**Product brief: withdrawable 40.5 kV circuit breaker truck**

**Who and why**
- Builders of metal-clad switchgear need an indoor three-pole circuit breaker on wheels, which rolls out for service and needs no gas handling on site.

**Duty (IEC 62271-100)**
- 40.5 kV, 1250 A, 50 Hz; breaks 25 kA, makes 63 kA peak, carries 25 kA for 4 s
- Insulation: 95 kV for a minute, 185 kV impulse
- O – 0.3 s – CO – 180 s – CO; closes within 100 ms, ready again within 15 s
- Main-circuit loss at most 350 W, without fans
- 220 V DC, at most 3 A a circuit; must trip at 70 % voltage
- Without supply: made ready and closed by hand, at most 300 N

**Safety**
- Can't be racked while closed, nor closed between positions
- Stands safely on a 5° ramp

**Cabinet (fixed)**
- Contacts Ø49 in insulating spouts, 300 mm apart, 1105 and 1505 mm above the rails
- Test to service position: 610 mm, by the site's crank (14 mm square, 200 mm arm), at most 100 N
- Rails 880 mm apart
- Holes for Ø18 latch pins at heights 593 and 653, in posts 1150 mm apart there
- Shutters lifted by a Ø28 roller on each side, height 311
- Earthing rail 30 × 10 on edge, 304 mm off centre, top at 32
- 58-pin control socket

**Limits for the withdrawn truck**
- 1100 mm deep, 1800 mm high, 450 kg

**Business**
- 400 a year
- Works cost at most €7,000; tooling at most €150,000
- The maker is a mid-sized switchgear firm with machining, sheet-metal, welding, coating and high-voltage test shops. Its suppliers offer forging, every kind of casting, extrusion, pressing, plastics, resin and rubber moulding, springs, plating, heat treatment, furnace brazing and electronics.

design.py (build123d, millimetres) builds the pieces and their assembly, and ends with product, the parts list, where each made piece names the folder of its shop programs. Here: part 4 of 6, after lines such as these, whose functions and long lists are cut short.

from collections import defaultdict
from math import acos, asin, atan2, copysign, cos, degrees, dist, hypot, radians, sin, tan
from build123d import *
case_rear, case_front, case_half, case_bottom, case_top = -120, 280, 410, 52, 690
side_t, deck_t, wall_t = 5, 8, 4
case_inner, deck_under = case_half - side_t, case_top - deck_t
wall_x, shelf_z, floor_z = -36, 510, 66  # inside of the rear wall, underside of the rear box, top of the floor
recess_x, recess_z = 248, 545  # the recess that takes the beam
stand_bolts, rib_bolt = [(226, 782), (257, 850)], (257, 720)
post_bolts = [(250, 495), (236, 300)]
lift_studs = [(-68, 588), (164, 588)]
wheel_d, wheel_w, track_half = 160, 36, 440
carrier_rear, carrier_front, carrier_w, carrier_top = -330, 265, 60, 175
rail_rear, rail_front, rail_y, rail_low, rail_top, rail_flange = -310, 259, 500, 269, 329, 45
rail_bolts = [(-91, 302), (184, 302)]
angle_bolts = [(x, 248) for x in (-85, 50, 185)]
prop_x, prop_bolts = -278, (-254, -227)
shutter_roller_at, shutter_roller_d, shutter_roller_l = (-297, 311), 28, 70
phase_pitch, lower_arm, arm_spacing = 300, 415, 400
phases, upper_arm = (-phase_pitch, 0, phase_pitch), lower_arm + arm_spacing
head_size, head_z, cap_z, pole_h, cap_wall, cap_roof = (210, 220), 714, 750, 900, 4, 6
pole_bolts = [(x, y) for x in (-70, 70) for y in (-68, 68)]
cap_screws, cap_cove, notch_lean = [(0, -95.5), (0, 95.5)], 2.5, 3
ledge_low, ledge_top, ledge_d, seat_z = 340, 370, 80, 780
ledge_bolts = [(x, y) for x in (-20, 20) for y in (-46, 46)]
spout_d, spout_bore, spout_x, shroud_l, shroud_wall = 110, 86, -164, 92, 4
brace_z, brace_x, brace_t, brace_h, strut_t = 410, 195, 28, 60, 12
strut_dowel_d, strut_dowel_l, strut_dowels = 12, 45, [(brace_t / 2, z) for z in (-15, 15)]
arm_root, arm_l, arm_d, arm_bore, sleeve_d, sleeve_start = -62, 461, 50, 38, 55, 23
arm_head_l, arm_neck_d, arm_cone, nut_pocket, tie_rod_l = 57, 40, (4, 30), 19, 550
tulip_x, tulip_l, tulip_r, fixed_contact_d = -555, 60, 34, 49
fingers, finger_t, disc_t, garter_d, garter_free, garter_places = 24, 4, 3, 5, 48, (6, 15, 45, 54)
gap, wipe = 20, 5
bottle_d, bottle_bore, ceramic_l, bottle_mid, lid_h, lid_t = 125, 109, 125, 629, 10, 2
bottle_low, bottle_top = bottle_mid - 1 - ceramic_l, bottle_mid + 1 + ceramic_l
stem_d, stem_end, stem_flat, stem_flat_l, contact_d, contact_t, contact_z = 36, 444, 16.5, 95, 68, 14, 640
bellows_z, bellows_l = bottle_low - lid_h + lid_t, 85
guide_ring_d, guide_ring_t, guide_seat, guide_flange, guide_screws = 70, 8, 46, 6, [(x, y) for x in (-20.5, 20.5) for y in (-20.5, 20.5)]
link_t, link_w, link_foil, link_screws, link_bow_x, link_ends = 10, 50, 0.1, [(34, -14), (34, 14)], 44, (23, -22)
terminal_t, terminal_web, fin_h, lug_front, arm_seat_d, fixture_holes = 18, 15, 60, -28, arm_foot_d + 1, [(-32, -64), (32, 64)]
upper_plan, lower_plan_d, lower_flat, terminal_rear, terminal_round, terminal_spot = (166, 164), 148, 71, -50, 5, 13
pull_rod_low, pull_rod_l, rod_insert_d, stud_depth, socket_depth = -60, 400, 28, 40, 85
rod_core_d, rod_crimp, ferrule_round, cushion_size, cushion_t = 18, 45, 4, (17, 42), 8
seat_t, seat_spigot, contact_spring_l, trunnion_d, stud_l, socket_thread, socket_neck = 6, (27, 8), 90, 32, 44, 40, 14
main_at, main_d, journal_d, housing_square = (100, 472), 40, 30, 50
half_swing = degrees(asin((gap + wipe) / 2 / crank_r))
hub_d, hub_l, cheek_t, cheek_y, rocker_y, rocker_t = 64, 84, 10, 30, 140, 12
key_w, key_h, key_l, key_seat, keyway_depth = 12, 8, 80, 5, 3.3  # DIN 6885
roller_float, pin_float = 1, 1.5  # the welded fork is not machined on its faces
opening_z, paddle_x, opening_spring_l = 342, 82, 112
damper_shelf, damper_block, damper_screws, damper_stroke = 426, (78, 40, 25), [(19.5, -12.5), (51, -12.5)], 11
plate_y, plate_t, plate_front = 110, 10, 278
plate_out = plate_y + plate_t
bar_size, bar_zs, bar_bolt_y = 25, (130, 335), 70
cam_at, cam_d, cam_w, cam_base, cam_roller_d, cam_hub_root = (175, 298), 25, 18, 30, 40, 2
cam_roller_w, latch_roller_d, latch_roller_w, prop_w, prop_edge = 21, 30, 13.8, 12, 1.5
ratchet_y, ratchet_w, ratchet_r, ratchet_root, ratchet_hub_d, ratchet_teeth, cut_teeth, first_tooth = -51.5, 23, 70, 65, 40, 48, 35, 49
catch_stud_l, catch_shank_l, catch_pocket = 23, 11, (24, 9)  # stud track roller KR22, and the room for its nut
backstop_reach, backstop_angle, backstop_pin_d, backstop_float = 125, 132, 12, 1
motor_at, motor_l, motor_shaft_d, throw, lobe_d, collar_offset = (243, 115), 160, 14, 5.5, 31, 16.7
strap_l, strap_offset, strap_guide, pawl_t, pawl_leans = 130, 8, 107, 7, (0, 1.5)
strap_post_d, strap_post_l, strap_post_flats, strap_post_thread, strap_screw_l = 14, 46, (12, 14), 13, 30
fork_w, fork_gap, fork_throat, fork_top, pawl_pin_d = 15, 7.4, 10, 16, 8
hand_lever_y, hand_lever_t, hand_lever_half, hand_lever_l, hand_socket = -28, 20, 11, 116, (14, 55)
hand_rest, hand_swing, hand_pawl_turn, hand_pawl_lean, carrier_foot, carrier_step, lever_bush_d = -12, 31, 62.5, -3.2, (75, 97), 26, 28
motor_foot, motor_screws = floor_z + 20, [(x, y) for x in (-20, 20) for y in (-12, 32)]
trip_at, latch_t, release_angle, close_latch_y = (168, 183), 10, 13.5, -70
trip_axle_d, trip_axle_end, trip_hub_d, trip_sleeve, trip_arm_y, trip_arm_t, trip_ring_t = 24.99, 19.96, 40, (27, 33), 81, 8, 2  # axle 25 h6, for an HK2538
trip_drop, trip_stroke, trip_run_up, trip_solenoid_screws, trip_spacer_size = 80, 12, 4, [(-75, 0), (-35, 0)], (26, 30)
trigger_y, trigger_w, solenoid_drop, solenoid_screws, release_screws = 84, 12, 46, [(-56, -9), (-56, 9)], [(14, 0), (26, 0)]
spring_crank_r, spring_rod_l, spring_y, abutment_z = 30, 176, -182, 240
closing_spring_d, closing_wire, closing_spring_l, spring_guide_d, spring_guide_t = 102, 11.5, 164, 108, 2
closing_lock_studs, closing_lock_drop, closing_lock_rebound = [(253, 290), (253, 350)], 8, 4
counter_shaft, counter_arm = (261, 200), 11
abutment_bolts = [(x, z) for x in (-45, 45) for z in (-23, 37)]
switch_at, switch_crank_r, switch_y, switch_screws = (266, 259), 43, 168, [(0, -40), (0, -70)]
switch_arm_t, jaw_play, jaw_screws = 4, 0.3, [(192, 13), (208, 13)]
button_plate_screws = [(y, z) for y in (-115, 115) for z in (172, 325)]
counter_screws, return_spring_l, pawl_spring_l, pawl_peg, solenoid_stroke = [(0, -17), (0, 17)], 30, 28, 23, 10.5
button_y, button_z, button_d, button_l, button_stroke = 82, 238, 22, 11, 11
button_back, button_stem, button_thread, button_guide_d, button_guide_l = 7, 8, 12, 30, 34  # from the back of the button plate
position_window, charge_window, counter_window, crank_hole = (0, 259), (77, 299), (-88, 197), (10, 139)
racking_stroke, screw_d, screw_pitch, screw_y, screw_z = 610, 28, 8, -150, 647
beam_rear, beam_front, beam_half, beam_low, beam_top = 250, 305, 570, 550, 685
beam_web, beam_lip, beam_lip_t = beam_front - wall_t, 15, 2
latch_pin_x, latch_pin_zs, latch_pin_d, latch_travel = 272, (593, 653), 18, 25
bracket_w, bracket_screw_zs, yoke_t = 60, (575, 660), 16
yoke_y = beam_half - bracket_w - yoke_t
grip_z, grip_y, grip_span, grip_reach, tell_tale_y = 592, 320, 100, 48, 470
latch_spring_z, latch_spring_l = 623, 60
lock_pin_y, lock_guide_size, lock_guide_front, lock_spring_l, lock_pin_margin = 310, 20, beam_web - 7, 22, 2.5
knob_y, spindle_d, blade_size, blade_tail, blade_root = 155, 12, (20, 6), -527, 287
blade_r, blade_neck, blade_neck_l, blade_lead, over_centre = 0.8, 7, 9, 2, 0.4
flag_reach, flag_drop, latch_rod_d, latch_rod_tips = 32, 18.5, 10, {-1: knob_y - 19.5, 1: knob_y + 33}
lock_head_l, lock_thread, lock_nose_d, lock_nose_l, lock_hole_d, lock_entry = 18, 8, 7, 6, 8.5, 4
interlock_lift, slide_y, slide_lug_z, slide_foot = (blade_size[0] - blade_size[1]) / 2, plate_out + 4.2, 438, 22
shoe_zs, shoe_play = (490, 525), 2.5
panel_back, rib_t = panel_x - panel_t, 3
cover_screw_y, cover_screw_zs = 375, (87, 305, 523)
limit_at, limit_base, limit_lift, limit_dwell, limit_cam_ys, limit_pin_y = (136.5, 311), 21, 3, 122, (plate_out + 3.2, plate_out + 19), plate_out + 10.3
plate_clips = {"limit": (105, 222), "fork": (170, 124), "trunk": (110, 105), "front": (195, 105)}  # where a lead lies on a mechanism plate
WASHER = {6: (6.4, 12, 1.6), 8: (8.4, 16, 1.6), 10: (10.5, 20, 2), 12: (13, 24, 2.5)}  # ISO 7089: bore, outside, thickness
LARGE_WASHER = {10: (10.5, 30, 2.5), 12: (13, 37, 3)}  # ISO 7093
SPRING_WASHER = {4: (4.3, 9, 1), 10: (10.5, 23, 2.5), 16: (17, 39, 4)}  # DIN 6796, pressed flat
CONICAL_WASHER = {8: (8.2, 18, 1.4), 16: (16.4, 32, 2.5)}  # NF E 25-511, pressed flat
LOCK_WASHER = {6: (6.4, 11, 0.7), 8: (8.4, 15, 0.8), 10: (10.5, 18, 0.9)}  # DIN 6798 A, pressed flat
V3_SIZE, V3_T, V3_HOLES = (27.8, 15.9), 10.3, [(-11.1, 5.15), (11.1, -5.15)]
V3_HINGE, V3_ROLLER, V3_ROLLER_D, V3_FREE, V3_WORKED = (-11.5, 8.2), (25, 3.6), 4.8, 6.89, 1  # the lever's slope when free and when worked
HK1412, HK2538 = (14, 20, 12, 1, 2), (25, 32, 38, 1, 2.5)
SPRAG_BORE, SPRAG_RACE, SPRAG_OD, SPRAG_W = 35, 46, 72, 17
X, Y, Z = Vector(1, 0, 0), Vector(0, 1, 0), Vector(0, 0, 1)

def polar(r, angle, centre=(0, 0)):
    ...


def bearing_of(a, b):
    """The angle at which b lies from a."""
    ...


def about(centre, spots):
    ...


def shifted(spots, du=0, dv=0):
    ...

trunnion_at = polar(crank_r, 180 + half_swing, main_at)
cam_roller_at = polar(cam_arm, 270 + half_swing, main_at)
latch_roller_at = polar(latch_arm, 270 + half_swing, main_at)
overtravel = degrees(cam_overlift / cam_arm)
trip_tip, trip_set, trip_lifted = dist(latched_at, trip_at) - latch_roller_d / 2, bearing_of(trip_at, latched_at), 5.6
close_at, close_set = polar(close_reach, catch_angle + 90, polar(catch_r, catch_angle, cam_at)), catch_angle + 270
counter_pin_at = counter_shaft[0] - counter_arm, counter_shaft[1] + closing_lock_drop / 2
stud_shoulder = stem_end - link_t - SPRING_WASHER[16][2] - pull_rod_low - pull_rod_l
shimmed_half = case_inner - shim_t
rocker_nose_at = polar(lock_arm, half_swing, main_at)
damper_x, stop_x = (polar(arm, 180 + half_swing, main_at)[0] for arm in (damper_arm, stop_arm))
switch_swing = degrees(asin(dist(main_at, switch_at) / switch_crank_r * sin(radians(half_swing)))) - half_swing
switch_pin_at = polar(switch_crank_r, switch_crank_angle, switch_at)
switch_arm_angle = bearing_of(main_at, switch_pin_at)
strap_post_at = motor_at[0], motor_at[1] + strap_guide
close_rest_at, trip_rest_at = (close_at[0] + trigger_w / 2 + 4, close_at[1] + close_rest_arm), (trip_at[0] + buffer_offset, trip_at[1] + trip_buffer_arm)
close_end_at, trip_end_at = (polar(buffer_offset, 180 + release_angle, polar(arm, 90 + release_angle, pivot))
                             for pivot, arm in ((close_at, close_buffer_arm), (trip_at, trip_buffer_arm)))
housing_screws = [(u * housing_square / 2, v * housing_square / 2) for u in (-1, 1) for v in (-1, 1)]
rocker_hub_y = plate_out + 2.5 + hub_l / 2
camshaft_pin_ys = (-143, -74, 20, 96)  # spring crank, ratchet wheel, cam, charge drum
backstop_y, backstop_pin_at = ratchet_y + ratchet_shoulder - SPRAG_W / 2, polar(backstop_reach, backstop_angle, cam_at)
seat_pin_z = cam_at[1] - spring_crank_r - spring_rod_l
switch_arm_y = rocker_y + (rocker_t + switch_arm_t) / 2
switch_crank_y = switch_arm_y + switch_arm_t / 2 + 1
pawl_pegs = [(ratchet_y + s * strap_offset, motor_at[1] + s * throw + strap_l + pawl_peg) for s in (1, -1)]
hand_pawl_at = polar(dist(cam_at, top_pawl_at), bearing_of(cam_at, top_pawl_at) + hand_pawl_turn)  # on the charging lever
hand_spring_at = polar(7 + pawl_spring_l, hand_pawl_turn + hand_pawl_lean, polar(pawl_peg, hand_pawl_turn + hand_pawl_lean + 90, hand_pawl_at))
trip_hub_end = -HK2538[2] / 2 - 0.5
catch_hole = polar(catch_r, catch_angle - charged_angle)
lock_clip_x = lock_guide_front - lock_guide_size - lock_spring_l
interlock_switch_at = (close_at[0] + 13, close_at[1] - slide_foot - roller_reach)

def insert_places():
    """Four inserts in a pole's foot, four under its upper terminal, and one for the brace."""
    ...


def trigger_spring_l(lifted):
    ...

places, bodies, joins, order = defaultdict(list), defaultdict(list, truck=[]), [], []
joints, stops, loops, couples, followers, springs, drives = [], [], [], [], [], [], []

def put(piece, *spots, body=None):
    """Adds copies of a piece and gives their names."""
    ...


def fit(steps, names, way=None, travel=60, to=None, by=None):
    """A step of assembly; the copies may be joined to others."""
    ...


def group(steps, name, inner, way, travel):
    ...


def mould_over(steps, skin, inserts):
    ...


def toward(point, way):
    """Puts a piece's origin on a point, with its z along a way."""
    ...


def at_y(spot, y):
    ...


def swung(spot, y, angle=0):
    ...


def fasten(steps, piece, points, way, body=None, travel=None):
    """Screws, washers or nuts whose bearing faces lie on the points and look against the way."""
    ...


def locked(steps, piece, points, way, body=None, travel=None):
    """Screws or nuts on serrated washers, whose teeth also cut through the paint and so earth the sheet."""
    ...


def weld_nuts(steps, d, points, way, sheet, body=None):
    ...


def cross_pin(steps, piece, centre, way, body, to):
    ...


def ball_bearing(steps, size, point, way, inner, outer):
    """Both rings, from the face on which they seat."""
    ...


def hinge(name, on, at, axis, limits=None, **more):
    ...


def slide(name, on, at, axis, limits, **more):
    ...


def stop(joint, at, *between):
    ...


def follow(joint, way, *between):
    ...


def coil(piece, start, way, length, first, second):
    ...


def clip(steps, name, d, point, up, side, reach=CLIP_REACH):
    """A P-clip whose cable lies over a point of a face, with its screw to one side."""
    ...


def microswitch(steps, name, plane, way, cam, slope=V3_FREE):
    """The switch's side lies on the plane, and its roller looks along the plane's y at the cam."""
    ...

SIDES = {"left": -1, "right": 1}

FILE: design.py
def lay_rails():
    for side, s in SIDES.items():
        out, y, steps, post, angle, name = Y * s, s * track_half, [], [], [], f"{side} shutter roller"
        sheet = fit(post, put("Cover post " + side, Pos(0, s * case_inner, 0)))
        weld_nuts(post, 6, [(case_front - wall_t, s * cover_screw_y, z) for z in cover_screw_zs], -X, sheet)
        group(order, f"{side} post", post, X, 70)
        locked(order, "Bolt M10x20", [at_y(spot, s * case_half) for spot in post_bolts], out)
        for piece, under in (("Lock washer M10", 0), ("Nut M10", LOCK_WASHER[10][2])):
            order.append({"put": put(piece, *[toward(at_y(spot, s * (case_inner - wall_t - under)), -out) for spot in post_bolts]), "path": [out * -50, X * 70]})
        fit(order, put("Rail prop", Pos(prop_x, y, carrier_top)), Z)
        locked(order, "Bolt M8x20", [(x, y, carrier_top + side_t) for x in prop_bolts], Z)
        sheet = fit(angle, put("Rail angle " + side, Pos(0, s * case_half, 0)))
        weld_nuts(angle, 8, [(x, y, rail_low) for x in prop_bolts], Z, sheet)
        group(order, f"{side} rail angle", angle, Z, 15)
        locked(order, "Cap screw M8x20", [at_y(spot, s * (case_half + wall_t)) for spot in angle_bolts], out)
        locked(order, "Bolt M8x20", [(x, y, rail_low - wall_t - side_t) for x in prop_bolts], -Z)
        rail = fit(steps, put("Shutter rail " + side, Pos(0, s * rail_y, 0)))
        fit(steps, put("Rail ramp", Pos(-242, s * (rail_y - 26), rail_top)), Z, 20, rail, "weld")
        fit(steps, put("Shutter roller", toward(at_y(shutter_roller_at, s * (rail_y + 0.5)), out), body=name), out)
        fasten(steps, "Roller pin", [at_y(shutter_roller_at, s * rail_y)], out, travel=95)
        fasten(steps, "Lock nut M10", [at_y(shutter_roller_at, s * (rail_y - wall_t))], -out)
        hinge(name, "truck", at_y(shutter_roller_at, s * (rail_y + shutter_roller_l / 2)), Y)
        fasten(order, "Rail spacer", [at_y(spot, s * case_half) for spot in rail_bolts], out)
        group(order, f"{side} rail", steps, out, 80)
        fasten(order, "Large washer M10", [at_y(spot, s * rail_y) for spot in rail_bolts], out)
        locked(order, "Bolt M10x110", [at_y(spot, s * (rail_y + LARGE_WASHER[10][2])) for spot in rail_bolts], out)
        fasten(order, "Lifting collar", [at_y(spot, s * case_half) for spot in lift_studs], out)
        fit(order, put("Lifting keeper", *[swung(spot, s * (case_half + 16 + side_t / 2), 15) for spot in lift_studs]), out)
        fasten(order, "Bolt M12x45", [at_y(spot, s * (case_half + 16 + side_t)) for spot in lift_studs], out)
        fasten(order, "Lock nut M12", [at_y(spot, s * case_inner) for spot in lift_studs], -out)


def keyed(steps, name, inner, y, way, travel):
    """Slides a lever over its key in the main shaft; a set screw on the key keeps it there."""
    fit(steps, put("Key", Pos(at_y(main_at, y) + Z * (main_d / 2 - key_seat)), body="main shaft"), Z, 10, ["Main shaft-1"], "press")
    group(steps, name, inner, way, travel)
    fasten(steps, "Set screw M8x10", [at_y(main_at, y) + Z * (main_d / 2 - key_seat + key_h + 10)], Z, "main shaft")


def lay_main_lever(steps, y, way):
    """A hub with its two cheeks, welded in a jig that sets them by the keyways."""
    inner, body = [], "main shaft"
    hub = fit(inner, put("Lever hub" if y else "Output hub", swung(main_at, y), body=body))
    cheeks = [fit(inner, put("Crank cheek" if y else "Output cheek", swung(main_at, y + s * cheek_y), body=body), Y * s, 30, hub, "weld")[0] for s in (-1, 1)]
    if y:
        paddle = fit(inner, put("Paddle", Pos(paddle_x, y, opening_z), body=body), -X, 20)
        joins.extend([paddle[0], name, "weld"] for name in cheeks)
        fit(inner, put("Spring cup", toward((paddle_x, y, opening_z), -X), body=body), -X, 20)
        fasten(inner, "Cap screw M8x20", [(paddle_x + 8, y, opening_z)], X, body)
    else:
        group(steps, "lever 2", inner, way, case_half + hub_l)
        joins.append([hub[0], "Main shaft-1", "weld"])
        inner = steps
        for name, spot, wide in (("Cam roller", cam_roller_at, cam_roller_w), ("Latch roller", latch_roller_at, latch_roller_w)):
            for s in (-1, 1):
                fit(inner, put(name + " spacer", toward(at_y(spot, s * wide / 2), Y * s), body=body), X)
            fit(inner, put(name, toward(at_y(spot, -wide / 2), Y), body=body), X)  # its outer ring spins on needles
            fit(inner, put(name + " pin", toward(at_y(spot, -cheek_y - cheek_t / 2), -Y), body=body), -Y, 80)
            fit(inner, put("E-clip 12", toward(at_y(spot, cheek_y + cheek_t / 2 + pin_float), Y), body=body), -X, 25)
    trunnion = fit(inner, put("Trunnion", swung(trunnion_at, y, half_swing), body=body), Y, 80)
    joins.extend([trunnion[0], name, "press"] for name in cheeks)
    if y:
        keyed(steps, f"lever {phases.index(y) + 1}", inner, y, way, case_half + hub_l - abs(y))
    return trunnion


def lay_close_latch(steps):
    """The latch and its trigger on one shaft."""
    body, inner = "close latch", []
    fit(inner, put("Close shaft", swung(close_at, 0), body=body))
    latch = fit(inner, put("Latch", swung(close_at, close_latch_y, close_set), body=body), -Y, 140)
    cross_pin(inner, "Spring pin 5x30", at_y(close_at, close_latch_y), at_y(polar(1, close_set - 90), 0), body, latch)
    trigger = fit(inner, put("Trigger", swung(close_at, -trigger_y), body=body), -Y)
    cross_pin(inner, "Spring pin 5x30", at_y(close_at, -trigger_y), X, body, trigger)
    fasten(inner, "Cap screw M4x6", [at_y(close_at, -trigger_y) + (trigger_w / 2, 0, -solenoid_drop)], X, body)
    group(steps, body, inner, Y, 260)
    hinge(body, "truck", at_y(close_at, 0), -Y, [0, release_angle])
    return trigger


def lay_trip_latch(steps):
    body, inner, hub, place = "trip latch", [], [], swung(trip_at, 0, trip_lifted)
    trip_lever, seat = fit(hub, put("Trip lever", place, body=body)), toward(at_y(trip_at, -HK2538[2] / 2), Y)
    cup, _ = fit(hub, put("Trip bearing cup", seat, body=body) + put("Trip bearing needles", seat), -Y, 45)
    joins.append([cup, trip_lever[0], "press"])
    fasten(hub, "Cap screw M4x6", [(place * Pos(trigger_w / 2, trip_arm_y, -solenoid_drop)).position], at_y(polar(1, trip_lifted), 0), body)
    fit(inner, put("Trip shaft", swung(trip_at, 0)))
    group(inner, "trip lever", hub, Y, 150)
    fit(inner, put("Trip thrust ring", toward(at_y(trip_at, trip_hub_end - 0.3), -Y)), -Y, 110)
    fit(inner, put("Trip spacer", toward(at_y(trip_at, -plate_y), Y)), -Y, 110)
    group(steps, body, inner, Y, 260)
    hinge(body, "truck", at_y(trip_at, 0), -Y, [-trip_lifted, release_angle - trip_lifted])
    return trip_lever


# Bracket, solenoid, its screws, where its axis lies beside and under the latch's pivot, stroke, and force at the start and the end of the stroke
RELEASES = {"close": ("Release bracket", "Solenoid", solenoid_screws, trigger_y, solenoid_drop, solenoid_stroke, 80, 130),
            "trip": ("Trip bracket", "Trip solenoid", trip_solenoid_screws, trip_arm_y, trip_drop, trip_stroke, 140, 230)}


def stop_pin(steps, spot, s, length):
    return fit(steps, put(f"Dowel 8x{length}", toward(at_y(spot, s * plate_out), Y * -s)), Y * s, length + 5, [f"Mechanism plate-{(3 + s) // 2}"], "press")


def buffered_pin(steps, spot, s, length):
    pin = stop_pin(steps, spot, s, length)
    return fit(steps, put("Latch buffer", toward(at_y(spot, s * (plate_out - length + 1)), Y * s)), Y * -s, 15, pin, "glue")


def lay_solenoid(steps, name, pivot, s):
    bracket, solenoid, screws, y, drop, stroke, rated, peak = RELEASES[name]
    z, body, inner = pivot[1] - solenoid_drop, name + " plunger", []
    base = toward((pivot[0], s * plate_y, pivot[1] - drop), Y * -s)
    fit(inner, put(bracket, toward((pivot[0], s * plate_y, z), Y * -s)))
    fasten(inner, "Cap screw M4x6", [(pivot[0] + trigger_w / 2 + return_spring_l, s * y, z)], -X)  # its head centres the return spring
    frame, plunger = put(solenoid + " frame", base * Pos(0, 0, 3)), put(solenoid + " plunger", base * Pos(0, 0, plate_y - y), body=body)
    fit(inner, frame + plunger, Y * -s, 40)
    fasten(inner, "Cap screw M4x10", [at_y(spot, s * plate_y) for spot in shifted(screws, pivot[0], pivot[1] - drop)], Y * s)  # their heads locate the bracket in the plate
    group(steps, name + " solenoid", inner, Y * -s, 40)
    fasten(steps, "Cap screw M4x16", [at_y(spot, s * plate_out) for spot in shifted(release_screws, pivot[0], z)], Y * s)
    slide(body, "truck", (pivot[0] - 50, s * y, pivot[1] - drop), X, [0, stroke])
    drives.append({"joint": body, "by": frame + plunger, "rated": rated, "peak": peak, "speed": 500, "brake": False})
    return plunger


def lay_plate(steps, s):
    plate, out = fit(steps, put("Mechanism plate", Pos(0, s * (plate_y + plate_t / 2), 0))), Y * s
    for piece, spot in [("Bush 40", main_at), ("Bush 25", cam_at)] + [("Bush 14", motor_at)] * (s < 0):
        fit(steps, put(piece, toward(at_y(spot, s * plate_out), out)), out, 30, plate, "press")
    seat = toward(at_y(close_at, s * plate_y), out)
    cup, _ = fit(steps, put("Needle bearing cup", seat) + put("Needle bearing needles", seat, body="close latch"), out, 20)
    joins.append([cup, plate[0], "press"])


def lay_pawl(steps, body, on, pivot, y, lean, s):
    """Its pin goes in from the side s."""
    place = swung(pivot, y, lean)
    pawl = fit(steps, put("Pawl", place, body=body), at_y(polar(1, lean + 90), 0), 20)
    fit(steps, put("Pawl pin", toward(at_y(pivot, y + s * (fork_w / 2 - 0.2)), Y * s), body=body), Y * s, 20, pawl, "press")
    cross_pin(steps, "Spring pin 4x10", (place * Pos(7, 0, pawl_peg)).position, at_y(polar(1, lean), 0), body, pawl)
    hinge(body, on, at_y(pivot, y), -Y, [-20, 12])
    return pawl


def lay_charging_lever(steps, wheel):
    body, inner, y, lean = "charging lever", [], ratchet_y + strap_offset, hand_rest + hand_pawl_turn + hand_pawl_lean
    pivot, seat = (polar(hypot(*spot), bearing_of((0, 0), spot) + hand_rest, cam_at) for spot in (hand_pawl_at, hand_spring_at))
    out = at_y(polar(1, lean), 0)
    arm = fit(inner, put("Charging lever", swung(cam_at, hand_lever_y, hand_rest), body=body))
    carrier = fit(inner, put("Pawl carrier", swung(cam_at, y, hand_rest), body=body), -Y, 20, arm, "weld")
    fit(inner, put("Lever bush", toward(at_y(cam_at, hand_lever_y - hand_lever_t / 2), -Y), body=body), -Y, 30, arm, "press")
    cross_pin(inner, "Spring pin 4x10", at_y(seat, y), out, body, carrier)
    pawl = lay_pawl(inner, "hand pawl", body, pivot, y, lean, -1)
    fit(inner, coil("Pawl spring", at_y(seat, y), -out, pawl_spring_l, body, "hand pawl"), -Y, 20)
    group(steps, body, inner, Y, 220)
    fit(steps, put("Lever spacer", toward(at_y(cam_at, -cam_w / 2), -Y), body="camshaft"), Y, 220)
    hinge(body, "truck", at_y(cam_at, hand_lever_y), -Y, [0, hand_swing], holds_by="hand")
    for end in (0, hand_swing):
        stop(body, end, arm, ["Button plate-1"])
    follow("hand pawl", 1, pawl, wheel)


def lay_backstop(steps, wheel):
    """After closing, the camshaft swings on into the next charge; a sprag clutch holds it where it stops, so that it doesn't fall back on the pawls."""
    body, inner = "backstop", []
    arm = fit(inner, put("Backstop arm", swung(cam_at, backstop_y, backstop_angle), body=body))
    seat = toward(at_y(cam_at, backstop_y - SPRAG_W / 2), Y)
    rings = fit(inner, put("Backstop inner", seat, body="camshaft") + put("Backstop outer", seat, body=body), -Y, 25)
    joins.extend([ring, other[0], "press"] for ring, other in zip(rings, (wheel, arm)))
    group(steps, body, inner, -Y, 100)
    hinge(body, "camshaft", at_y(cam_at, backstop_y), -Y)
    loops.append({"between": [body, "truck"], "type": "slot", "at": at_y(backstop_pin_at, backstop_y), "axis": Y, "along": at_y(polar(1, backstop_angle), 0)})


def lay_motor(steps):
    """It is changed from the front: with its four screws and the straps' shoulder screw out and the charging lever up, it shifts to the right out of its bush."""
    inner, body = [], "motor"
    case, shaft = put("Motor case", swung(motor_at, 0)), put("Motor shaft", swung(motor_at, 0), body=body)
    stub = put("Motor crank stub", Pos(motor_at[0], *crank_hole), body="hand charging")
    fit(inner, case + shaft + stub)
    fit(inner, put("Motor bar", Pos(motor_at[0], 0, floor_z)), -Z, 20)
    fasten(inner, "Cap screw M6x20", [(motor_at[0] + x, y, floor_z + 8) for x, y in motor_screws], -Z)
    hinge(body, "truck", at_y(motor_at, ratchet_y), -Y)
    drives.append({"joint": body, "by": case + shaft, "rated": 8, "peak": 20, "speed": 450, "brake": True})
    collars, pawls = fit(inner, put("Pawl collar", swung(motor_at, ratchet_y + collar_offset), body=body), -Y, 110), []
    for k, (s, lean) in enumerate(zip((1, -1), pawl_leans), 1):
        strap, pawl, parts, y = f"strap {k}", f"pawl {k}", [], ratchet_y + s * strap_offset
        eye, pivot = shifted([(0, 0), (0, strap_l)], motor_at[0], motor_at[1] + s * throw)
        fit(parts, put("Eccentric strap", swung(eye, y), body=strap))
        hinge(strap, body, at_y(eye, y), -Y)
        pawls += [lay_pawl(parts, pawl, strap, pivot, y, lean, -s)]
        group(inner, strap, parts, -Y, 110)
        if s > 0:
            fit(inner, put("Eccentric", swung(motor_at, ratchet_y), body=body), -Y, 110)
        loops.append({"between": [strap, "truck"], "type": "slot", "at": at_y(strap_post_at, y), "axis": Y, "along": Z})
    collars = collars + fit(inner, put("Pawl collar", swung(motor_at, ratchet_y - collar_offset), body=body), -Y, 110)
    for s, collar in zip((1, -1), collars):
        cross_pin(inner, "Spring pin 5x40", at_y(motor_at, ratchet_y + s * collar_offset), X, body, [collar])
    group(steps, "charging motor", inner, Y, 110)
    fasten(steps, "Shoulder screw", [at_y(strap_post_at, strap_post_l - plate_y)], Y, travel=45)
    hinge("hand charging", "truck", (motor_at[0] + 20, *crank_hole), X)  # it inches the worm through a freewheel inside the motor, for setting up
    return pawls


def lay_closing_spring(steps):
    inner, body, seat_low = [], "camshaft", abutment_z - closing_spring_l
    pin_at, low_at = (cam_at[0], cam_at[1] - spring_crank_r), (cam_at[0], seat_pin_z)
    abutment = fit(inner, put("Abutment", swung(cam_at, -plate_out)))
    fit(inner, put("Spring guide", toward((cam_at[0], spring_y, abutment_z), -Z)), -Z, 20, abutment, "weld")
    fit(inner, coil("Closing spring", (cam_at[0], spring_y, abutment_z), -Z, closing_spring_l, "truck", "spring seat"), -Z, 180)
    rod, eyes = [], []
    seat = fit(rod, put("Closing seat", Pos(cam_at[0], spring_y, seat_low), body="spring seat"))
    link = fit(eyes, put("Spring rod", swung(pin_at, spring_y), body="spring rod"))
    for piece, spot in (("Bush 18", pin_at), ("Bush 12", low_at)):
        fit(eyes, put(piece, toward(at_y(spot, spring_y - 5), Y), body="spring rod"), Y, 15, link, "press")
    group(rod, "bushed rod", eyes, Z, 40)
    cross_pin(rod, "Dowel 12x40", at_y(low_at, spring_y), Y, "spring seat", seat)
    group(inner, "spring rod", rod, -Z, 230)
    group(steps, "closing spring", inner, -Y, 120)
    fasten(steps, "Bolt M10x20", [at_y(spot, -plate_out - 8) for spot in about(cam_at, abutment_bolts)], -Y)
    crank = put("Spring crank", swung(cam_at, spring_y + 7), body=body)  # it goes on while the slack spring holds the rod low; a jack then lifts the rod to the pin
    steps.append({"put": crank, "from": -Y, "travel": 80, "aside": dict.fromkeys(bodies["spring rod"] + bodies["spring seat"], [0, 0, -34])})
    cross_pin(steps, "Spring pin 8x40", at_y(cam_at, camshaft_pin_ys[0]), X, body, crank)
    fit(steps, put("Crank pin", toward(at_y(pin_at, spring_y + 7), -Y), body=body), -Y, 45, crank, "press")
    hinge("spring rod", body, at_y(pin_at, spring_y), -Y)
    slide("spring seat", "truck", at_y(low_at, spring_y), Z, [0, 2 * spring_crank_r])
    loops.append({"between": ["spring rod", "spring seat"], "at": at_y(low_at, spring_y), "axis": Y})


def lay_mechanism():
    """Built and tried on the bench, from the left plate to the right one"""
    steps, main, cams = [], [], []
    lay_plate(steps, -1)
    fasten(steps, "Strap post", [at_y(strap_post_at, -plate_y)], Y)
    cross_pin(steps, "Dowel 12x40", at_y(backstop_pin_at, 20 - plate_out), -Y, None, ["Mechanism plate-1"])
    clip(steps, "release", 6, at_y(plate_clips["trunk"], -plate_y), Y, -Z)
    stop("close latch", 0, ["Trigger-1"], stop_pin(steps, close_rest_at, -1, 40))
    stop("close latch", release_angle, ["Trigger-1"], buffered_pin(steps, close_end_at, -1, 40))
    close_plunger = lay_solenoid(steps, "close", close_at, -1)
    fit(steps, put("Frame bar", *[Pos(wall_x + bar_size / 2, 0, z) for z in bar_zs]), Y, 20)
    close_trigger = lay_close_latch(steps)
    pawls = lay_motor(steps)

    fit(cams, put("Camshaft", swung(cam_at, 0), body="camshaft"))
    wheels = []
    for piece, y, pin_y in zip(("Ratchet wheel", "Cam", "Charge drum"), (ratchet_y, 0, charge_window[0]), camshaft_pin_ys[1:]):
        wheels += [fit(cams, put(piece, swung(cam_at, y), body="camshaft"), Y, 220)]
        cross_pin(cams, "Spring pin 8x40", at_y(cam_at, pin_y), X, "camshaft", wheels[-1])
        if piece == "Ratchet wheel":
            catch = at_y(cam_at, y) + at_y(catch_hole, 0)
            fasten(cams, "Catch roller", [catch - Y * ratchet_w / 2], -Y, "camshaft", 30)  # its ring spins on its stud
            fasten(cams, "Catch nut", [catch + Y * (ratchet_w / 2 - catch_pocket[1])], Y, "camshaft")
            lay_backstop(cams, wheels[0])
            lay_charging_lever(cams, wheels[0])
    shaft = fit(main, put("Main shaft", swung(main_at, 0), body="main shaft"))
    trunnions = {0: lay_main_lever(main, 0, Y)}
    group(cams, "main shaft", main, -X, 150)
    group(steps, "shafts", cams, Y, 300)
    hinge("camshaft", "truck", at_y(cam_at, 0), -Y, after={"close plunger": solenoid_stroke})  # it turns one way only, and the button frees it as well
    trip_lever = lay_trip_latch(steps)
    hinge("main shaft", "truck", at_y(main_at, 0), Y, [0, 2 * half_swing + overtravel + 0.05])
    follow("main shaft", -1, ["Cam roller-1"], wheels[1])

    right = []
    lay_plate(right, 1)
    for angle, spot in ((0, trip_rest_at), (release_angle, trip_end_at)):
        stop("trip latch", angle - trip_lifted, trip_lever, buffered_pin(right, spot, 1, 45))
    trip_plunger = lay_solenoid(right, "trip", trip_at, 1)
    group(steps, "right plate", right, Y, 340)
    for side, s in SIDES.items():
        out, rocker = Y * s, []
        fasten(steps, "Cap screw M10x25", [(wall_x + bar_size / 2, s * plate_out, z) for z in bar_zs], out)
        fasten(steps, "Cap screw M8x25", [(motor_at[0] + u, s * plate_out, floor_z + 10) for u in (-18, 18)], out)
        if s < 0:
            closing_lock = lay_closing_lock(steps)
            lay_closing_spring(steps)
        else:
            fasten(steps, "Circlip 25", [at_y(cam_at, plate_out + 1.75)], out, "camshaft")
            lay_interlock_slide(steps)
            lay_limit_switches(steps)
        hub = fit(rocker, put("Lever hub", swung(main_at, s * rocker_hub_y), body="main shaft"))
        tail = fit(rocker, put("Rocker", swung(main_at, s * rocker_y), body="main shaft"), -out, 40, hub, "weld")
        if s > 0:
            fit(rocker, put("Switch arm", swung(main_at, switch_arm_y, switch_arm_angle), body="main shaft"), out, 70, hub, "weld")
            jaw = swung(main_at, switch_arm_y - switch_arm_t, switch_arm_angle)
            fit(rocker, put("Switch jaw", jaw, body="main shaft"), -out, 20)
            fasten(rocker, "Cap screw M5x8", [(jaw * Pos(at_y(spot, 1.5 * switch_arm_t))).position for spot in jaw_screws], out, "main shaft")
        else:
            lug = fit(rocker, put("Dowel 8x22", toward(at_y(rocker_nose_at, -rocker_y - rocker_t / 2), Y), body="main shaft"), out, 30, tail, "press")
        keyed(steps, side + " rocker", rocker, s * rocker_hub_y, out, 300)
        lay_buffer(steps, side, s, tail)
        if s > 0:
            lay_auxiliary_switch(steps)
        trunnions[s * phase_pitch] = lay_main_lever(steps, s * phase_pitch, out)
        # A fitter's clamp holds the spring and its rear cup to length, until the cup is bolted to the rear wall.
        fit(steps, coil("Opening spring", (wall_x + 3, s * phase_pitch, opening_z), X, opening_spring_l, "truck", "main shaft"), -X, 30)
        fit(steps, put("Spring cup", toward((wall_x, s * phase_pitch, opening_z), X)), -X, 30)
        end = []
        housing = fit(end, put("Bearing housing", toward(at_y(main_at, s * shimmed_half), -out)))
        rings = ball_bearing(end, 6006, at_y(main_at, s * (shimmed_half - 5)), -out, "main shaft", None)
        joins.extend([ring, seat[0], "press"] for ring, seat in zip(rings, (shaft, housing)))
        group(steps, side + " main bearing", end, out, 30)

    for name, pivot, y, lifted in (("close", close_at, -trigger_y, 0), ("trip", trip_at, trip_arm_y, trip_lifted)):
        start = (pivot[0] + trigger_w / 2 + return_spring_l, y, pivot[1] - solenoid_drop)
        fit(steps, coil(name.capitalize() + " return spring", start, -X, trigger_spring_l(lifted), "truck", name + " latch"), Z, 18)
    for k, peg in enumerate(pawl_pegs, 1):
        fit(steps, coil("Pawl spring", (plate_front, *peg), -X, pawl_spring_l, "truck", f"pawl {k}"), X, 30)
        follow(f"pawl {k}", 1, pawls[k - 1], wheels[0])
    rods = lay_button_plate(steps)
    follow("close latch", -1, close_trigger, close_plunger, rods[0])
    follow("trip latch", -1, trip_lever, ["Latch roller-1"], trip_plunger, rods[1])
    follow("closing lock", -1, closing_lock, lug, ["Close shaft-1"])
    follow("counter", 1, ["Counter lever-1"], ["Spring pin 4x26-1"])

    group(order, "mechanism", steps, X, 340)
    locked(order, "Bolt M10x25", [(wall_x - wall_t, s * bar_bolt_y, z) for s in (-1, 1) for z in bar_zs], -X)
    locked(order, "Bolt M10x20", [(motor_at[0], s * bar_bolt_y, floor_z - wall_t) for s in (-1, 1)], -Z)
    locked(order, "Bolt M8x14", [(wall_x - wall_t, s * phase_pitch, opening_z) for s in (-1, 1)], -X)
    for s in SIDES.values():
        seats = [at_y(spot, s * (shimmed_half - 18)) for spot in about(main_at, housing_screws)]
        fit(order, put("Housing shim", toward(at_y(main_at, s * shimmed_half), Y * s)), X, 100)
        for seat in seats:
            order.append({"put": put("Washer M6", toward(seat, Y * -s)), "path": [Y * -s * 20, Z * (seat.Z - main_at[1]), X * 250]})
        fasten(order, "Cap screw M6x25", [seat - Y * s * WASHER[6][2] for seat in seats], Y * -s)
    return trunnions


def lay_buffer(steps, side, s, rocker):
    """On each side a damper slows the opening stroke, and a rubber stop ends it."""
    inner, body, top = [], side + " damper", Vector(damper_x, s * rocker_y, damper_shelf)
    fit(inner, put("Damper block", Pos(top)))
    nose = top - Z * 2.5
    case, rod = put("Damper body", Pos(nose + Z * damper_stroke)), put("Damper rod", Pos(nose), body=body)
    fit(inner, case + rod, Z, 90)
    fasten(inner, "Thin nut M20", [top - Z * damper_block[2]], -Z, travel=60)
    slide(body, "truck", nose, Z, [0, damper_stroke])
    follow(body, 1, rod, rocker)
    stop("main shaft", 0, rocker, fasten(inner, "Rubber stop", [(stop_x, s * rocker_y, damper_shelf)], Z))
    group(steps, body, inner, Y * s, 120)
    fasten(steps, "Cap screw M10x50", [top + at_y(spot, s * damper_block[1] / 2) for spot in damper_screws], Y * s)


def lay_interlock_slide(steps):
    body, studs = "interlock slide", [at_y(spot, plate_out) for spot in about(cam_at, abutment_bolts[2:])]
    fasten(steps, "Slide washer", studs, Y)
    strip = fit(steps, put("Interlock slide", Pos(0, slide_y, 0), body=body), Y, 30)
    cross_pin(steps, "Spring pin 8x22", (close_at[0], slide_y + 11, slide_lug_z), Y, body, strip)
    stop(body, 0, strip, fasten(steps, "Slide stud", studs, Y))
    slide(body, "truck", studs[0] + Y * 6, Z, [0, interlock_lift + over_centre])
    shoe = fit(steps, put("Slide shoe", Pos(0, slide_y, 0), body=body), -Y, 20)
    locked(steps, "Cap screw M6x12", [(close_at[0], slide_y - side_t, z) for z in shoe_zs], -Y, body)
    follow(body, -1, shoe, ["Interlock blade-1"])
    side = Plane(at_y(interlock_switch_at, plate_out), x_dir=-X, z_dir=Y)
    microswitch(steps, "interlock", side, Y, strip, V3_WORKED)
    fasten(steps, "Cap screw M3x16", map(side.offset(V3_T).from_local_coords, V3_HOLES), Y)


def lay_closing_lock(steps):
    body, studs = "closing lock", [at_y(spot, -plate_out) for spot in closing_lock_studs]
    fasten(steps, "Slide washer", studs, -Y)
    strip = fit(steps, put("Closing lock", Pos(0, -slide_y, 0), body=body), -Y, 30)
    guides = fasten(steps, "Slide stud", studs, -Y)
    cross_pin(steps, "Spring pin 4x26", at_y(counter_pin_at, 12 - slide_y - side_t), -Y, body, strip)
    slide(body, "truck", studs[0] - Y * 6, Z, [-closing_lock_drop, closing_lock_rebound])
    for end in (-closing_lock_drop, closing_lock_rebound):
        stop(body, end, strip, guides)
    return strip


def lay_limit_switches(steps):
    """One stops the motor when the spring is charged, the other then lets the closing coil work."""
    cam = fit(steps, put("Limit cam", swung(cam_at, 0), body="camshaft"), Y, 25)
    cross_pin(steps, "Spring pin 5x40", at_y(cam_at, limit_pin_y), Z, "camshaft", cam)
    for k, name in enumerate(("motor", "ready"), 1):
        side = Plane(at_y(limit_at, plate_out + k * V3_T), x_dir=-Z, z_dir=-Y)
        microswitch(steps, name, side, Y, cam)
    fasten(steps, "Cap screw M3x25", map(side.from_local_coords, V3_HOLES), Y)
    clip(steps, "limit", 7, at_y(plate_clips["limit"], plate_out), Y, X)
    clip(steps, "fork", 7, at_y(plate_clips["fork"], plate_out), Y, Z)
    clip(steps, "trunk", 8, at_y(plate_clips["trunk"], plate_out), Y, -Z)
    clip(steps, "corner", 8, at_y(plate_clips["front"], plate_out), Y, -Z)


def lay_auxiliary_switch(steps):
    body, inner = "auxiliary switch", []
    fasten(steps, "Switch post", [at_y(spot, plate_out) for spot in about(switch_at, switch_screws)], Y)
    crank = fit(inner, put("Switch crank", swung(switch_at, switch_crank_y), body=body))
    pin = cross_pin(inner, "Dowel 8x22", at_y(switch_pin_at, switch_crank_y - 1), Y, body, crank)
    fit(inner, put("Auxiliary switch body", swung(switch_at, switch_y)) + put("Auxiliary switch shaft", swung(switch_at, 0), body=body), Y, 190)
    cross_pin(inner, "Spring pin 3x16", at_y(switch_at, switch_crank_y + 5), X, body, crank)
    drum = fit(steps, put("Position drum", swung(switch_at, 0), body=body), X, 40)
    group(steps, body, inner, Y, 150)
    fasten(steps, "Cap screw M5x60", [at_y(spot, switch_y + 3) for spot in about(switch_at, switch_screws)], Y)
    cross_pin(steps, "Spring pin 3x30", at_y(switch_at, 0), Z, body, drum)
    hinge(body, "truck", at_y(switch_at, switch_y), -Y, [-1, 2 * switch_swing + 7])
    follow(body, -1, pin, ["Switch arm-1"])  # the switch's own spring only takes up the fork's play


def lay_button_plate(steps):
    inner, rods, face = [], [], plate_front + wall_t
    plate = fit(inner, put("Button plate", Pos(plate_front, 0, 0)))
    for peg in pawl_pegs:
        cross_pin(inner, "Spring pin 4x10", (face - 5, *peg), X, None, plate)
    fit(inner, put("Counter", Pos(face, *counter_window)) + put("Counter lever", swung(counter_shaft, counter_window[0]), body="counter"), X)
    hinge("counter", "truck", at_y(counter_shaft, counter_window[0] - 8), -Y, [-17, 42])
    fasten(inner, "Cap screw M3x6", [(face + 2, *spot) for spot in about(counter_window, counter_screws)], X)
    for name, s in (("Close", -1), ("Trip", 1)):
        body, y = name.lower() + " button", s * button_y
        guide = fasten(inner, "Button guide", [(plate_front, y, button_z)], X, travel=45)
        fasten(inner, "Thin nut M30", [(plate_front, y, button_z)], -X, travel=45)
        rods += [fit(inner, put(name + " rod", toward((plate_front, y, button_z), X), body=body), -X, 70)]
        clip = fit(inner, put("E-clip 6", toward((plate_front - button_guide_l, y, button_z), -X), body=body), -Z, 12)
        fit(inner, coil("Button spring", (plate_front + button_back - return_spring_l, y, button_z), X, return_spring_l, "truck", body), X, 45)
        button = fit(inner, put("Button", toward((plate_front + button_back, y, button_z), X), body=body), X, 20)
        slide(body, "truck", (plate_front - button_guide_l + 5, y, button_z), -X, [0, button_stroke])
        stop(body, 0, clip, guide)
        stop(body, button_stroke, button, guide)
    group(steps, "button plate", inner, X, 130)
    fasten(steps, "Cap screw M5x12", [(face, *spot) for spot in button_plate_screws], X)
    return rods


def lay_interrupter(steps, y, body, name):
    """Stacked with its filler rings and brazed shut under vacuum"""
    up, down = (lambda z: Pos(0, y, case_top + z)), (lambda z: toward((0, y, case_top + z), -Z))
    ring = fit(steps, put("Guide ring", up(bottle_low - lid_h)))
    lid = fit(steps, put("Lower lid", down(bottle_low)), Z, 20, ring, "braze")
    fit(steps, put("End shield", up(bellows_z)), Z, 20, lid, "braze")
    fit(steps, coil("Bellows", (0, y, case_top + bellows_z), Z, bellows_l, "truck", body), Z, 20, lid, "braze")
    hood = fit(steps, put("Bellows shield", up(bellows_z + bellows_l), body=body), Z, 40)
    stem = fit(steps, put("Moving stem", up(stem_end), body=body), Z, 150, hood, "braze")
    moving = fit(steps, put("Mirrored contact", down(contact_z - gap), body=body), Z, 20, stem, "braze")
    below = lowest = fit(steps, put("Ceramic", up(bottle_low)), Z, 130, lid, "braze")
    for half in (down, up):
        below = fit(steps, put("Vapour shield", half(bottle_mid)), Z, 90, below, "braze")
    below = fit(steps, put("Ceramic", up(bottle_mid + 1)), Z, 90, below, "braze")
    top = []
    fixed_stem = fit(top, put("Fixed stem", up(seat_z)))
    upper_lid = fit(top, put("Upper lid", up(bottle_top)), -Z, 130, fixed_stem, "braze")
    fit(top, put("End shield", down(bottle_top + lid_h - lid_t)), -Z, 130, upper_lid, "braze")
    fixed = fit(top, put("Contact", up(contact_z)), -Z, 20, fixed_stem, "braze")
    group(steps, name + " fixed end", top, Z, 130)
    joins.append([upper_lid[0], below[0], "braze"])
    mould_over(steps, put("Interrupter jacket", up(bottle_low)), lowest + below)
    under = bottle_low - lid_h - guide_ring_t
    fit(steps, put("Stem guide", up(under)), -Z, 100)
    for piece, depth in (("Spring washer M4", guide_flange), ("Cap screw M4x12", guide_flange + SPRING_WASHER[4][2])):
        fasten(steps, piece, [(u, y + v, case_top + under - depth) for u, v in guide_screws], -Z)
    slide(body, "truck", (0, y, case_top + bottle_low), Z, [0, gap])
    stop(body, gap, moving, fixed)


def lay_arm(steps, y, z, name, housing):
    spot = lambda x: toward((x, y, z), -X)
    head_x, floor_x = arm_root - arm_l, arm_root - arm_l - arm_head_l + nut_pocket
    fit(steps, put("Shroud", spot(spout_x)), -X, 40, housing, "glue")
    fit(steps, put("Tie rod", spot(head_x - arm_head_l + 1)), -X, 220)
    arm = []
    tube = fit(arm, put("Contact arm", spot(arm_root)))
    head = fit(arm, put("Arm head", spot(head_x)), -X, 20)
    mould_over(arm, put("Arm sleeve", spot(arm_root - sleeve_start)), tube + head)
    group(steps, name + " arm", arm, -X, 520)
    fasten(steps, "Conical washer M16", [(floor_x, y, z)], -X)
    fasten(steps, "Nut M16", [(floor_x - CONICAL_WASHER[16][2], y, z)], -X)
    fit(steps, put("Support disc", spot(tulip_x - tulip_l / 2)), -X, 20)
    petals = []
    for k in range(fingers):
        place = spot(tulip_x) * Rot(0, 0, 360 * k / fingers)
        petals += fit(steps, put("Finger", place), place.x_axis.direction, 20)
    # Each garter spring is stretched round all the fingers, which rock on their heels as the fixed contact enters
    for s in garter_places:
        garter = put("Garter spring", spot(tulip_x - s))
        steps.append({"put": garter, "in_place": "opened"})
        joins.extend([garter[0], petal, "tie"] for petal in (petals if s == garter_places[0] else petals[:1]))

def lay_pole(k, y, trunnion):
    steps, core, body, name = [], [], f"contact {k}", f"pole {k}"
    point = lambda x, v, z: (x, y + v, case_top + z)
    up = lambda z: Pos(*point(0, 0, z))
    inserts = put("Pole insert", *[up(0) * place for place in insert_places()])
    inserts += put("Cap insert", *[Pos(*point(x, v, pole_h - cap_roof)) for x, v in cap_screws])
    housing = put("Pole housing", up(0))
    fit(steps, inserts)
    fit(steps, housing, Y, 240)
    joins.extend([housing[0], insert, "overmould"] for insert in inserts)

    lay_interrupter(core, y, body, name)
    fit(core, put("Upper terminal", up(seat_z)), Z, 20)
    fasten(core, "Conical washer M16", [point(0, 0, seat_z + terminal_t)], Z)
    fasten(core, "Bolt M16x55", [point(0, 0, seat_z + terminal_t + CONICAL_WASHER[16][2])], Z)
    lower, link_z = [], ledge_top + terminal_t
    fit(lower, put("Lower terminal", up(ledge_top)))
    link = fit(lower, put("Flexible link", up(link_z)), Z, 70)
    springs.append({"copy": link[0], "from": ["truck", point(link_screws[0][0], 0, link_z)], "to": [body, point(-15, 0, stem_end)]})
    fit(lower, put("Link clamp", Pos(*point(link_screws[0][0], 0, link_z + link_t))), Y, 70)
    fasten(lower, "Conical washer M8", [point(x, v, ledge_top) for x, v in link_screws], -Z)
    fasten(lower, "Cap screw M8x40", [point(x, v, ledge_top - CONICAL_WASHER[8][2]) for x, v in link_screws], -Z)
    group(core, name + " lower terminal", lower, -Z, 60)

    rod, z = [], trunnion_at[1]
    resin = put("Pull rod", up(pull_rod_low), body=body)
    ends = put("Rod stud", up(pull_rod_low + pull_rod_l), body=body) + put("Rod socket", up(pull_rod_low), body=body)
    fibre = fit(rod, put("Rod core", up(pull_rod_low), body=body))
    for end, way in zip(ends, (Z, -Z)):
        fit(rod, [end], way, rod_crimp + 5, fibre, "crimp")
    fit(rod, resin, Y, 80)
    joins.extend([resin[0], insert, "overmould"] for insert in ends + fibre)
    fasten(rod, "Thin nut M16", [point(0, 0, pull_rod_low - socket_neck)], -Z, body)
    fit(rod, put("Rod end", Pos(0, y, z), body=body), -Z)
    spring_z = z + trunnion_d / 2 + seat_t
    fit(rod, put("Spring seat", toward((0, y, spring_z + contact_spring_l + seat_t), -Z), body=body), -Z, 180)
    fit(rod, coil("Contact spring", (0, y, spring_z + contact_spring_l), -Z, contact_spring_l, body, f"wipe {k}"), -Z, 180)
    seat = fit(rod, put("Spring seat", Pos(0, y, spring_z - seat_t), body=f"wipe {k}"), -Z, 90)
    fasten(rod, "Spring washer M16", [point(0, 0, pull_rod_low + pull_rod_l + stud_shoulder)], Z, body, 50)
    # The stud is tightened on the bench with 60 N m, against a second spanner on the stem's flats; then all is lowered into the housing.
    group(core, name + " rod", rod, -Z, 120)
    group(steps, name + " interrupter", core, Z, 1200)
    fasten(steps, "Washer M8", [point(x, v, ledge_low) for x, v in ledge_bolts], -Z)
    fasten(steps, "Cap screw M8x45", [point(x, v, ledge_low - WASHER[8][2]) for x, v in ledge_bolts], -Z)
    group(order, name, steps, Z, 300)
    fasten(order, "Washer M12", [(x, y + v, deck_under) for x, v in pole_bolts], -Z, travel=70)
    fasten(order, "Bolt M12x35", [(x, y + v, deck_under - 2.5) for x, v in pole_bolts], -Z, travel=70)
    fasten(order, "Cap screw M12x35", [point(x, v, seat_z + terminal_spot) for x, v in pole_bolts], Z)
    washer = fasten(order, "Trunnion washer", [(0, y, z - trunnion_d / 2)], -Z, body, 50)
    fasten(order, "Rod cushion", [(0, y, z - trunnion_d / 2 - seat_t)], -Z, body, 44)
    fasten(order, "Trunnion washer", [(0, y, z - trunnion_d / 2 - seat_t - cushion_t)], -Z, body, 36)
    fasten(order, "Lock nut M16", [(0, y, z - trunnion_d / 2 - 2 * seat_t - cushion_t)], -Z, body, 30)
    slide(f"wipe {k}", body, (0, y, spring_z), Z, [0, wipe + 1.5])
    follow(body, 1, washer, trunnion)
    follow(f"wipe {k}", -1, seat, trunnion)
    fit(order, put("Pole cap", up(cap_z)), Z, 160)
    fasten(order, "Nylon screw", [point(x, v, pole_h) for x, v in cap_screws], Z)
    for level, height in (("lower", lower_arm), ("upper", upper_arm)):
        lay_arm(order, y, case_top + height, f"{name} {level}", housing)


def lay_brace():
    steps, z, y = [], case_top + brace_z, case_inner - rib_t
    brace = fit(steps, put("Brace", Pos(brace_x, 0, z)))
    for s in SIDES.values():
        strut = fit(steps, put("Strut", Pos(0, s * (y - strut_t / 2), 0)), Y * s, 20, brace, "glue")
        dowels = put("Strut dowel", *[toward(at_y(spot, s * y), Y * s) for spot in shifted(strut_dowels, brace_x, z)])
        fit(steps, dowels, Y * s, strut_dowel_l + 5, brace, "glue")
        joins.extend([dowel, strut[0], "glue"] for dowel in dowels)
    group(order, "brace", steps, X, 100)
    fasten(order, "Large washer M12", [(brace_x + brace_t, v, z) for v in phases], X)
    fasten(order, "Cap screw M12x50", [(brace_x + brace_t + LARGE_WASHER[12][2], v, z) for v in phases], X)
    for side, s in SIDES.items():
        fit(order, put("Panel rib " + side, Pos(0, s * case_inner, 0)), X, 90)
        fasten(order, "Washer M10", [at_y(spot, s * case_half) for spot in stand_bolts], Y * s)
        fasten(order, "Bolt M10x40", [at_y(spot, s * (case_half + WASHER[10][2])) for spot in stand_bolts], Y * s)
        fasten(order, "Washer M10", [at_y(spot, s * (y - strut_t)) for spot in stand_bolts], Y * -s)
        fasten(order, "Lock nut M10", [at_y(spot, s * (y - strut_t - 2)) for spot in stand_bolts], Y * -s)
        locked(order, "Bolt M10x20", [at_y(rib_bolt, s * case_half)], Y * s)
        locked(order, "Nut M10", [at_y(rib_bolt, s * y)], Y * -s)


def lay_beam_latch(steps, side, s, beam, guide):
    body, inner, out, reach = side + " latch", [], Y * s, beam_half - s * latch_rod_tips[s]
    yoke = fit(inner, put("Latch yoke", Pos(0, s * (yoke_y + yoke_t / 2), 0), body=body))
    fit(inner, put("Latch bar", Pos(beam_web - 0.5, 0, grip_z) * Rot(90 - 90 * s, 0, 0), body=body), -out, 20, yoke, "weld")
    fit(inner, put(f"Latch rod {side}", toward((latch_pin_x, s * (yoke_y + yoke_t), latch_spring_z), -out), body=body), -out, 30, yoke, "weld")
    fasten(inner, "Latch pin", [(latch_pin_x, s * (yoke_y + yoke_t), z) for z in latch_pin_zs], out, body)
    fit(inner, coil("Latch spring", (latch_pin_x, s * (yoke_y - latch_spring_l), latch_spring_z), out, latch_spring_l, "racking", body), -out, reach)
    group(steps, body, inner, out, reach)
    end, y = [], s * (beam_half - bracket_w / 2)
    bracket = fit(end, put("End bracket", Pos(0, y, 0), body="racking"))
    weld_nuts(end, 8, [(beam_web - wall_t, y, z) for z in bracket_screw_zs], -X, bracket, "racking")
    group(steps, side + " end bracket", end, out, 90)
    locked(steps, "Cap screw M8x16", [(beam_front, y, z) for z in bracket_screw_zs], X, "racking")
    lay_latch_lock(steps, side, s, guide)
    handle = fit(steps, put("Beam handle", Pos(beam_web - 0.5, s * grip_y, grip_z), body=body), X, 20)
    fasten(steps, "Cap screw M6x16", [(beam_web - 6.5, s * grip_y + v * grip_span / 2, grip_z) for v in (-1, 1)], -X, body)
    if s > 0:
        fasten(steps, "Tell-tale", [(beam_web - 0.5, tell_tale_y, grip_z)], X, body)
        fasten(steps, "Cap screw M6x16", [(beam_web - 6.5, tell_tale_y, grip_z)], -X, body)
    slide(body, "racking", (latch_pin_x, s * beam_half, latch_pin_zs[0]), -out, [0, latch_travel])
    stop(body, 0, yoke, bracket)
    stop(body, latch_travel, handle, beam)


def lay_latch_lock(steps, side, s, guide):
    body, axis, stroke = side + " lock pin", (lambda x: Vector(x, s * lock_pin_y, grip_z)), beam_web + lock_pin_margin - lock_guide_front
    pin = fit(steps, put("Latch lock pin", toward(axis(recess_x), X), body=body), X, 60)
    fit(steps, coil("Lock pin spring", axis(lock_clip_x + lock_spring_l), -X, lock_spring_l, "racking", body), -X, 30)
    fit(steps, put("E-clip 6", toward(axis(lock_clip_x), -X), body=body), -Z, 12)
    slide(body, "racking", axis(lock_guide_front - lock_guide_size / 2), -X, [0, stroke])
    stop(body, stroke, pin, guide)
    follow(body, 1, pin, ["Nut wall-1"])


def lay_knob(steps, head):
    axis, inner = (lambda x: Vector(beam_front + x, knob_y, screw_z)), []
    spindle = fit(inner, put("Knob spindle", toward(axis(0), X), body="knob"))
    blade = fit(inner, put("Interlock blade", Pos(blade_root, knob_y, screw_z), body="knob"), -X, 20, spindle, "weld")
    fit(inner, put("Knob flag", Pos(latch_pin_x, knob_y, screw_z), body="knob"), Y, 20, blade, "weld")
    pin = cross_pin(inner, "Spring pin 4x14", axis(-12.6) + Z * 2, Z, "knob", spindle)
    bush = fit(steps, put("Knob bush", toward(axis(0), X) * Rot(0, 0, -90), body="racking"), X, 30)
    fasten(steps, "Thin nut M20", [axis(-wall_t)], -X, "racking", 70)
    fit(steps, put("Lock bar", toward(head - Y * (lock_head_l - lock_thread), -Y), body="lock bar"), Y, 290)
    lock_bar = fit(steps, put("Lock bar head", toward(head, -Y), body="lock bar"), Y, 10)
    group(steps, "knob spindle", inner, -X, 110)
    knob = fasten(steps, "Knob", [axis(9.2)], X, "knob", 40)
    cross_pin(steps, "Spring pin 4x20", axis(34.2), Z, "knob", knob)
    hinge("knob", "racking", axis(0), -X, [0, 90], holds_by=[lock_bar[0], blade[0]])
    for end in (0, 90):
        stop("knob", end, pin, bush)
    slide("lock bar", "racking", (latch_pin_x, screw_y + 20, screw_z), Y, [-over_centre, interlock_lift])
    follow("lock bar", 1, lock_bar, blade)
